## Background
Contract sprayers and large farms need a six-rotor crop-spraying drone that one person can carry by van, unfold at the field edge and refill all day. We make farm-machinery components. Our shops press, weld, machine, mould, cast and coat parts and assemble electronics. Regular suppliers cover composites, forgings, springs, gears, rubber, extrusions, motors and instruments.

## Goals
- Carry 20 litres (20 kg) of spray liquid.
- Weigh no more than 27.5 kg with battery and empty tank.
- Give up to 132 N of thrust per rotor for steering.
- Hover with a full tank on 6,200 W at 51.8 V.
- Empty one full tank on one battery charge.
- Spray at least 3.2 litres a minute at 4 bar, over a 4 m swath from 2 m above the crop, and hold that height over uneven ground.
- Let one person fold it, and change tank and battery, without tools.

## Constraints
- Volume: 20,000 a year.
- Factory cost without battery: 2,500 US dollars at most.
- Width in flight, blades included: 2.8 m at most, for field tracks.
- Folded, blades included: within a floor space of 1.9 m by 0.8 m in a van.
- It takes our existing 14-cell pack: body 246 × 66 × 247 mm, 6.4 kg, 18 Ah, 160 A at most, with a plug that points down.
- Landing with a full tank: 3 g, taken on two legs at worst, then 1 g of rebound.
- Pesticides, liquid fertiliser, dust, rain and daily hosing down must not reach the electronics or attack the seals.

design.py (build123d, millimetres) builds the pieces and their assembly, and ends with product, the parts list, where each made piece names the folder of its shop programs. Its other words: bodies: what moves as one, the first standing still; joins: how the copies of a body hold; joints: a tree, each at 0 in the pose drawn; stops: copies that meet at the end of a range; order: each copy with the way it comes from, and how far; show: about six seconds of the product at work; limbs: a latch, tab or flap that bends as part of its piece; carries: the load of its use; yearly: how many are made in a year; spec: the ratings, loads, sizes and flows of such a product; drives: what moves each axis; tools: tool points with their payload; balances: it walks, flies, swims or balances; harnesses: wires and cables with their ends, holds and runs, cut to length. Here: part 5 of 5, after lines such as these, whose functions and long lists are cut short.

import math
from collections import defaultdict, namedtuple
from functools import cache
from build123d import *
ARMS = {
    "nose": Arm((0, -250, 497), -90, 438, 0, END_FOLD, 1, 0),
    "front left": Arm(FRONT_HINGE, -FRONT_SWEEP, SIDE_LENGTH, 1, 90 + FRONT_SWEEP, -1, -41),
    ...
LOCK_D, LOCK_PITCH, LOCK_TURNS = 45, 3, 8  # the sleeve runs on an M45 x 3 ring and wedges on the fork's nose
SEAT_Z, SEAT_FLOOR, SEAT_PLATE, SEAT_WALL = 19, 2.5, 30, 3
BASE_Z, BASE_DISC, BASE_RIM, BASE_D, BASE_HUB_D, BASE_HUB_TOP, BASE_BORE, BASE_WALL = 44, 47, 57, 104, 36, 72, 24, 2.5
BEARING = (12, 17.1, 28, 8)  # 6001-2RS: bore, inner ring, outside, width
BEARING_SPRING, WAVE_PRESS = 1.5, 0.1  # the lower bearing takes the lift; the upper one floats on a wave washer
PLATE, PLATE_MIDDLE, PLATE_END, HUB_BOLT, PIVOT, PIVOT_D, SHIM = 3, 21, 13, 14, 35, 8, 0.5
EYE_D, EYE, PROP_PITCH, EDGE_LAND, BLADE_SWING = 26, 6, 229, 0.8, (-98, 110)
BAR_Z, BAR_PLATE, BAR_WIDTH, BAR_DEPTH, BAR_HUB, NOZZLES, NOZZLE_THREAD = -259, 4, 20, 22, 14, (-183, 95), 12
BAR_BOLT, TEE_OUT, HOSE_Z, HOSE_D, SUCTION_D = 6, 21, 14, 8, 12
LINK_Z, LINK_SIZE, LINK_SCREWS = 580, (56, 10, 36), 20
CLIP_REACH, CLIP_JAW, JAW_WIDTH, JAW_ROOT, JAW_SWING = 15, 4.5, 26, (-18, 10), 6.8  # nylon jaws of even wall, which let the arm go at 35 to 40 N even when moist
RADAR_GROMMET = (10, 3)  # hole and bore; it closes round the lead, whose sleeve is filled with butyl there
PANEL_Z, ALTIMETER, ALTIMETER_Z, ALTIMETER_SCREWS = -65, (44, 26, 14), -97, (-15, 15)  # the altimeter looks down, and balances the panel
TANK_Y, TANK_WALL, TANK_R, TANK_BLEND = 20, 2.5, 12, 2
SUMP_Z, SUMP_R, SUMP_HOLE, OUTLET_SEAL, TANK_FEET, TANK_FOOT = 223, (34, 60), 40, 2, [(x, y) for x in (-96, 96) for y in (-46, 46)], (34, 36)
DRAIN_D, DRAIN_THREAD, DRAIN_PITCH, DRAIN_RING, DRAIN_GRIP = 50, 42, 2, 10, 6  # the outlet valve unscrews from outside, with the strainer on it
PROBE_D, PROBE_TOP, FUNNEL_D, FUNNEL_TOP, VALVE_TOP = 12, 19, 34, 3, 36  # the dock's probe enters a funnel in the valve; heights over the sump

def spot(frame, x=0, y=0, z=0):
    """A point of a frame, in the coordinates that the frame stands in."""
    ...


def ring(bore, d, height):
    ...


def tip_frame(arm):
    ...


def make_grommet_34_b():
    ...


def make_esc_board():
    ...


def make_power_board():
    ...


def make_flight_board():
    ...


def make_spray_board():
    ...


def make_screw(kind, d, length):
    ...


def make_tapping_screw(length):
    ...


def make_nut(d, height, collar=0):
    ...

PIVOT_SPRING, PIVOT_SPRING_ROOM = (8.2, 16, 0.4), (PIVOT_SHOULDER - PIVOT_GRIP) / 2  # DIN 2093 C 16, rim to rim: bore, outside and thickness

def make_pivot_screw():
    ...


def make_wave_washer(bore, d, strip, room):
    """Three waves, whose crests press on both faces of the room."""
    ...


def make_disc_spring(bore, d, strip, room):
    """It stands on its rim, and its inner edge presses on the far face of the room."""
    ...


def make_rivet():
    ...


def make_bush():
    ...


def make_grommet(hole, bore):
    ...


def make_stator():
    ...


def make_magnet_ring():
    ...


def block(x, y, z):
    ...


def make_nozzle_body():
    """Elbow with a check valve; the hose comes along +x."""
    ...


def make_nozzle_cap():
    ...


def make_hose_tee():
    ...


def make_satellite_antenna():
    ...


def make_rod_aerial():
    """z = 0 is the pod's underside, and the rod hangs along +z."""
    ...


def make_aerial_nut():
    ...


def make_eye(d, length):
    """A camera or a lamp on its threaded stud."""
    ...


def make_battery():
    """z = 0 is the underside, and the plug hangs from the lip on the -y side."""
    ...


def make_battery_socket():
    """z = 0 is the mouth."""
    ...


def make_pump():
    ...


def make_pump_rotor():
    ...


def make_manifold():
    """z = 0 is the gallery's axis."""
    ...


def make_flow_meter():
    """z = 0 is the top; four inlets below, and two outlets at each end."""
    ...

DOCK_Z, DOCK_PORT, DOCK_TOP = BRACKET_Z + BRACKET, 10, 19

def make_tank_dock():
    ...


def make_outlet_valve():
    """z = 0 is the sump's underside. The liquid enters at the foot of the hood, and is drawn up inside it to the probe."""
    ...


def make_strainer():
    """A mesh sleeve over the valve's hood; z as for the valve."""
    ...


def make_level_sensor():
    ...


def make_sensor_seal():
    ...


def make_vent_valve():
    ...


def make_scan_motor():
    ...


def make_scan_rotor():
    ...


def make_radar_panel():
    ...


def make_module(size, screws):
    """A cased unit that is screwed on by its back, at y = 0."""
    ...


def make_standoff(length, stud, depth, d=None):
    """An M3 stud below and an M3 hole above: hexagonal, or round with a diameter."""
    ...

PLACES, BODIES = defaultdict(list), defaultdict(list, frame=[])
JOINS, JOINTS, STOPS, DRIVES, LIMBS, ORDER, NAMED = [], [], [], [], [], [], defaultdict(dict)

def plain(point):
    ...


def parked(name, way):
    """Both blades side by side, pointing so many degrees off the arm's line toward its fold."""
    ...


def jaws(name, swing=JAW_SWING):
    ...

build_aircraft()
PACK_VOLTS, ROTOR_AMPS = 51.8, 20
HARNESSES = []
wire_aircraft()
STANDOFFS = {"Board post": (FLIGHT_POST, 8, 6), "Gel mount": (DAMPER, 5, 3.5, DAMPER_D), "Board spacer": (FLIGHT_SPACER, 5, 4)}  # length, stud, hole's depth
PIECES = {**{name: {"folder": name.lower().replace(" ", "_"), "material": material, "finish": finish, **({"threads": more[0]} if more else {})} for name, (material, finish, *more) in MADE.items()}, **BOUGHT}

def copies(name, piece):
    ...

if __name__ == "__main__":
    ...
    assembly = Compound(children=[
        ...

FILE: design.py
        *copies("Grommet 34 B", make_grommet_34_b()),  # Grommet 34 B
        *copies("ESC board", make_esc_board()),  # ESC board
        *copies("Power board", make_power_board()),  # Power board
        *copies("Flight board", make_flight_board()),  # Flight board
        *copies("Spray board", make_spray_board()),  # Spray board
        *copies("Cap screw M5x16", make_screw("Cap screw", 5, 16)),  # Cap screw M5x16
        *copies("Cap screw M5x12", make_screw("Cap screw", 5, 12)),  # Cap screw M5x12
        *copies("Button screw M4x30", make_screw("Button screw", 4, 30)),  # Button screw M4x30
        *copies("Button screw M4x10", make_screw("Button screw", 4, 10)),  # Button screw M4x10
        *copies("Button screw M3x8", make_screw("Button screw", 3, 8)),  # Button screw M3x8
        *copies("Button screw M3x12", make_screw("Button screw", 3, 12)),  # Button screw M3x12
        *copies("Button screw M6x18", make_screw("Button screw", 6, 18)),  # Button screw M6x18
        *copies("Button screw M4x12", make_screw("Button screw", 4, 12)),  # Button screw M4x12
        *copies("Button screw M3x6", make_screw("Button screw", 3, 6)),  # Button screw M3x6
        *copies("Button screw M6x20", make_screw("Button screw", 6, 20)),  # Button screw M6x20
        *copies("Button screw M4x35", make_screw("Button screw", 4, 35)),  # Button screw M4x35
        *copies("Button screw M4x20", make_screw("Button screw", 4, 20)),  # Button screw M4x20
        *copies("Button screw M4x16", make_screw("Button screw", 4, 16)),  # Button screw M4x16
        *copies("Cap screw M4x35", make_screw("Cap screw", 4, 35)),  # Cap screw M4x35
        *copies("Cap screw M4x16", make_screw("Cap screw", 4, 16)),  # Cap screw M4x16
        *copies("Set screw M3x10", make_screw("Set screw", 3, 10)),  # Set screw M3x10
        *copies("Cap screw M4x12", make_screw("Cap screw", 4, 12)),  # Cap screw M4x12
        *copies("Button screw M3x5", make_screw("Button screw", 3, 5)),  # Button screw M3x5
        *copies("Button screw M6x10", make_screw("Button screw", 6, 10)),  # Button screw M6x10
        *copies("Button screw M6x16", make_screw("Button screw", 6, 16)),  # Button screw M6x16
        *copies("Tapping screw", make_tapping_screw(9.5)),  # Tapping screw
        *copies("Lock nut M4", make_nut(4, 3.2, 5)),  # Lock nut M4
        *copies("Lock nut M6", make_nut(6, 5.2, 7)),  # Lock nut M6
        *copies("Bearing outer ring", ring(BEARING[1] + 0.1, *BEARING[2:])),  # Bearing outer ring
        *copies("Bearing inner ring", ring(*BEARING[:2], BEARING[3])),  # Bearing inner ring
        *copies("Bearing spacer", ring(BEARING[0] + 0.1, 16, BASE_HUB_TOP - BASE_Z - 2 * BEARING[3])),  # Bearing spacer
        *copies("Retaining washer", ring(5.3, 15, 1.2)),  # Retaining washer
        *copies("Pivot screw", make_pivot_screw()),  # Pivot screw
        *copies("Blade washer", ring(PIVOT_D + 0.2, EYE_D - 2, SHIM)),  # Blade washer
        *copies("Hub spacer", ring(4.3, 10, EYE + 2 * SHIM)),  # Hub spacer
        *copies("Blind rivet", make_rivet()),  # Blind rivet
        *copies("Hinge bush", make_bush()),  # Hinge bush
        *copies("Board post", make_standoff(*STANDOFFS["Board post"])),  # Board post
        *copies("Gel mount", make_standoff(*STANDOFFS["Gel mount"])),  # Gel mount
        *copies("Board spacer", make_standoff(*STANDOFFS["Board spacer"])),  # Board spacer
        *copies("Pivot disc spring", make_disc_spring(*PIVOT_SPRING, PIVOT_SPRING_ROOM)),  # Pivot disc spring
        *copies("Bearing wave washer", make_wave_washer(22, 27.5, 0.3, BEARING_SPRING)),  # Bearing wave washer
        *copies("Grommet 10", make_grommet(*RADAR_GROMMET)),  # Grommet 10
        *copies("Stator", make_stator()),  # Stator
        *copies("Magnet ring", make_magnet_ring()),  # Magnet ring
        *copies("Thermal pad", block(44, 36, 3)),  # Thermal pad
        *copies("Arm lamp", block(24, 30, 4)),  # Arm lamp
        *copies("Nozzle body", make_nozzle_body()),  # Nozzle body
        *copies("Nozzle cap", make_nozzle_cap()),  # Nozzle cap
        *copies("Hose tee", make_hose_tee()),  # Hose tee
        *copies("Satellite antenna", make_satellite_antenna()),  # Satellite antenna
        *copies("Rod aerial", make_rod_aerial()),  # Rod aerial
        *copies("Aerial nut", make_aerial_nut()),  # Aerial nut
        *copies("Camera", make_eye(18, 20)),  # Camera
        *copies("Head lamp", make_eye(15, 16)),  # Head lamp
        *copies("Battery", make_battery()),  # Battery
        *copies("Battery socket", make_battery_socket()),  # Battery socket
        *copies("Pump", make_pump()),  # Pump
        *copies("Pump rotor", make_pump_rotor()),  # Pump rotor
        *copies("Manifold", make_manifold()),  # Manifold
        *copies("Flow meter", make_flow_meter()),  # Flow meter
        *copies("Tank dock", make_tank_dock()),  # Tank dock
        *copies("Outlet valve", make_outlet_valve()),  # Outlet valve
        *copies("Strainer", make_strainer()),  # Strainer
        *copies("Vent valve", make_vent_valve()),  # Vent valve
        *copies("Bay vent", make_vent_valve()),  # Bay vent
        *copies("Outlet gasket", ring(DRAIN_THREAD, DRAIN_D - 1, OUTLET_SEAL)),  # Outlet gasket
        *copies("Sensor seal", make_sensor_seal()),  # Sensor seal
        *copies("Level sensor", make_level_sensor()),  # Level sensor
        *copies("Scan motor", make_scan_motor()),  # Scan motor
        *copies("Scan rotor", make_scan_rotor()),  # Scan rotor
        *copies("Radar panel", make_radar_panel()),  # Radar panel
        *copies("Radar altimeter", make_module(ALTIMETER, ALTIMETER_SCREWS)),  # Radar altimeter
        *copies("Link unit", make_module(LINK_SIZE, (-LINK_SCREWS, LINK_SCREWS))),  # Link unit
    ])

FLIGHT_TURNS, ENDS, FRONTS, REARS = 3, ("nose", "tail"), ("front left", "front right"), ("rear left", "rear right")
SPRAYING = {**{f"{name} rotor": 360 * FLIGHT_TURNS * arm.hand for name, arm in ARMS.items()}, **{f"pump {k}": 360 * FLIGHT_TURNS for k in (1, 2, 3, 4)}, "radar": 120 * FLIGHT_TURNS}


def stowed(names, way, fold=None):
    """Arms unlocked after the flight, with their blades parked, folded so far or right in."""
    move = {}
    for name in names:
        move |= {**parked(name, way), f"{name} sleeve": 360 * LOCK_TURNS, f"{name} fold": ARMS[name].fold if fold is None else fold}
        move[f"{name} rotor"] += SPRAYING[f"{name} rotor"]
    return move


def clips(swing):
    return {jaw: swing for name in FRONTS + REARS for jaw in jaws(name)}


SHOW = [
    {"move": SPRAYING, "light": True, "seconds": 3, "steady": True},
    {"move": stowed(ENDS, 180, 0) | stowed(FRONTS, 91, 0) | stowed(REARS, 0, 0), "seconds": 0.8},
    {"move": stowed(ENDS, 180) | stowed(FRONTS, 91, 80) | clips(JAW_SWING), "seconds": 0.9},
    {"move": stowed(FRONTS + REARS, 0), "seconds": 1.2},
    {"move": clips(0), "seconds": 0.2},
]
NOZZLE = PLACES["Nozzle body"][0]
FLOWS = [{"of": "water", "bar": bar, "in": plain(inlet), "out": plain(outlet), "bore": bore} for bar, inlet, outlet, bore in (
    (0.05, (0, TANK_Y, SUMP_Z + PROBE_TOP + 4), (0, TANK_Y + 28, DOCK_Z + DOCK_PORT), 6),  # through the coupling
    (4, spot(NOZZLE, 20, 0, HOSE_Z), spot(NOZZLE, z=-BAR_PLATE - 27), 0.8),
)]
product = {
    "name": "Six-rotor crop-spraying drone, 20 L",
    "yearly": 20000,
    "pieces": PIECES,
    "bodies": dict(BODIES),
    "joins": JOINS,
    "joints": JOINTS,
    "limbs": LIMBS,
    "stops": STOPS,
    "drives": DRIVES,
    "tools": [{"on": "Tank-1", "at": [0, TANK_Y, 480], "payload_kg": 20}],
    "balances": True,  # it flies
    "harnesses": HARNESSES,
    "order": ORDER,
    "show": SHOW,
    "carries": [{"on": ["Tank-1"], "newtons": 200}],
    "spec": {
        "grams": 27500,
        "size": [2509, None, None],
        "volts": PACK_VOLTS,
        "watts": 6200,  # hovering with a full tank
        "flows": FLOWS,
        "loads": [{"on": NAMED[name]["seat"], "newtons": 132, "way": [0, 0, 1], "at": plain(spot(tip_frame(arm), z=SEAT_Z))} for name, arm in ARMS.items()],  # 13.5 kg of thrust a rotor
    },
}
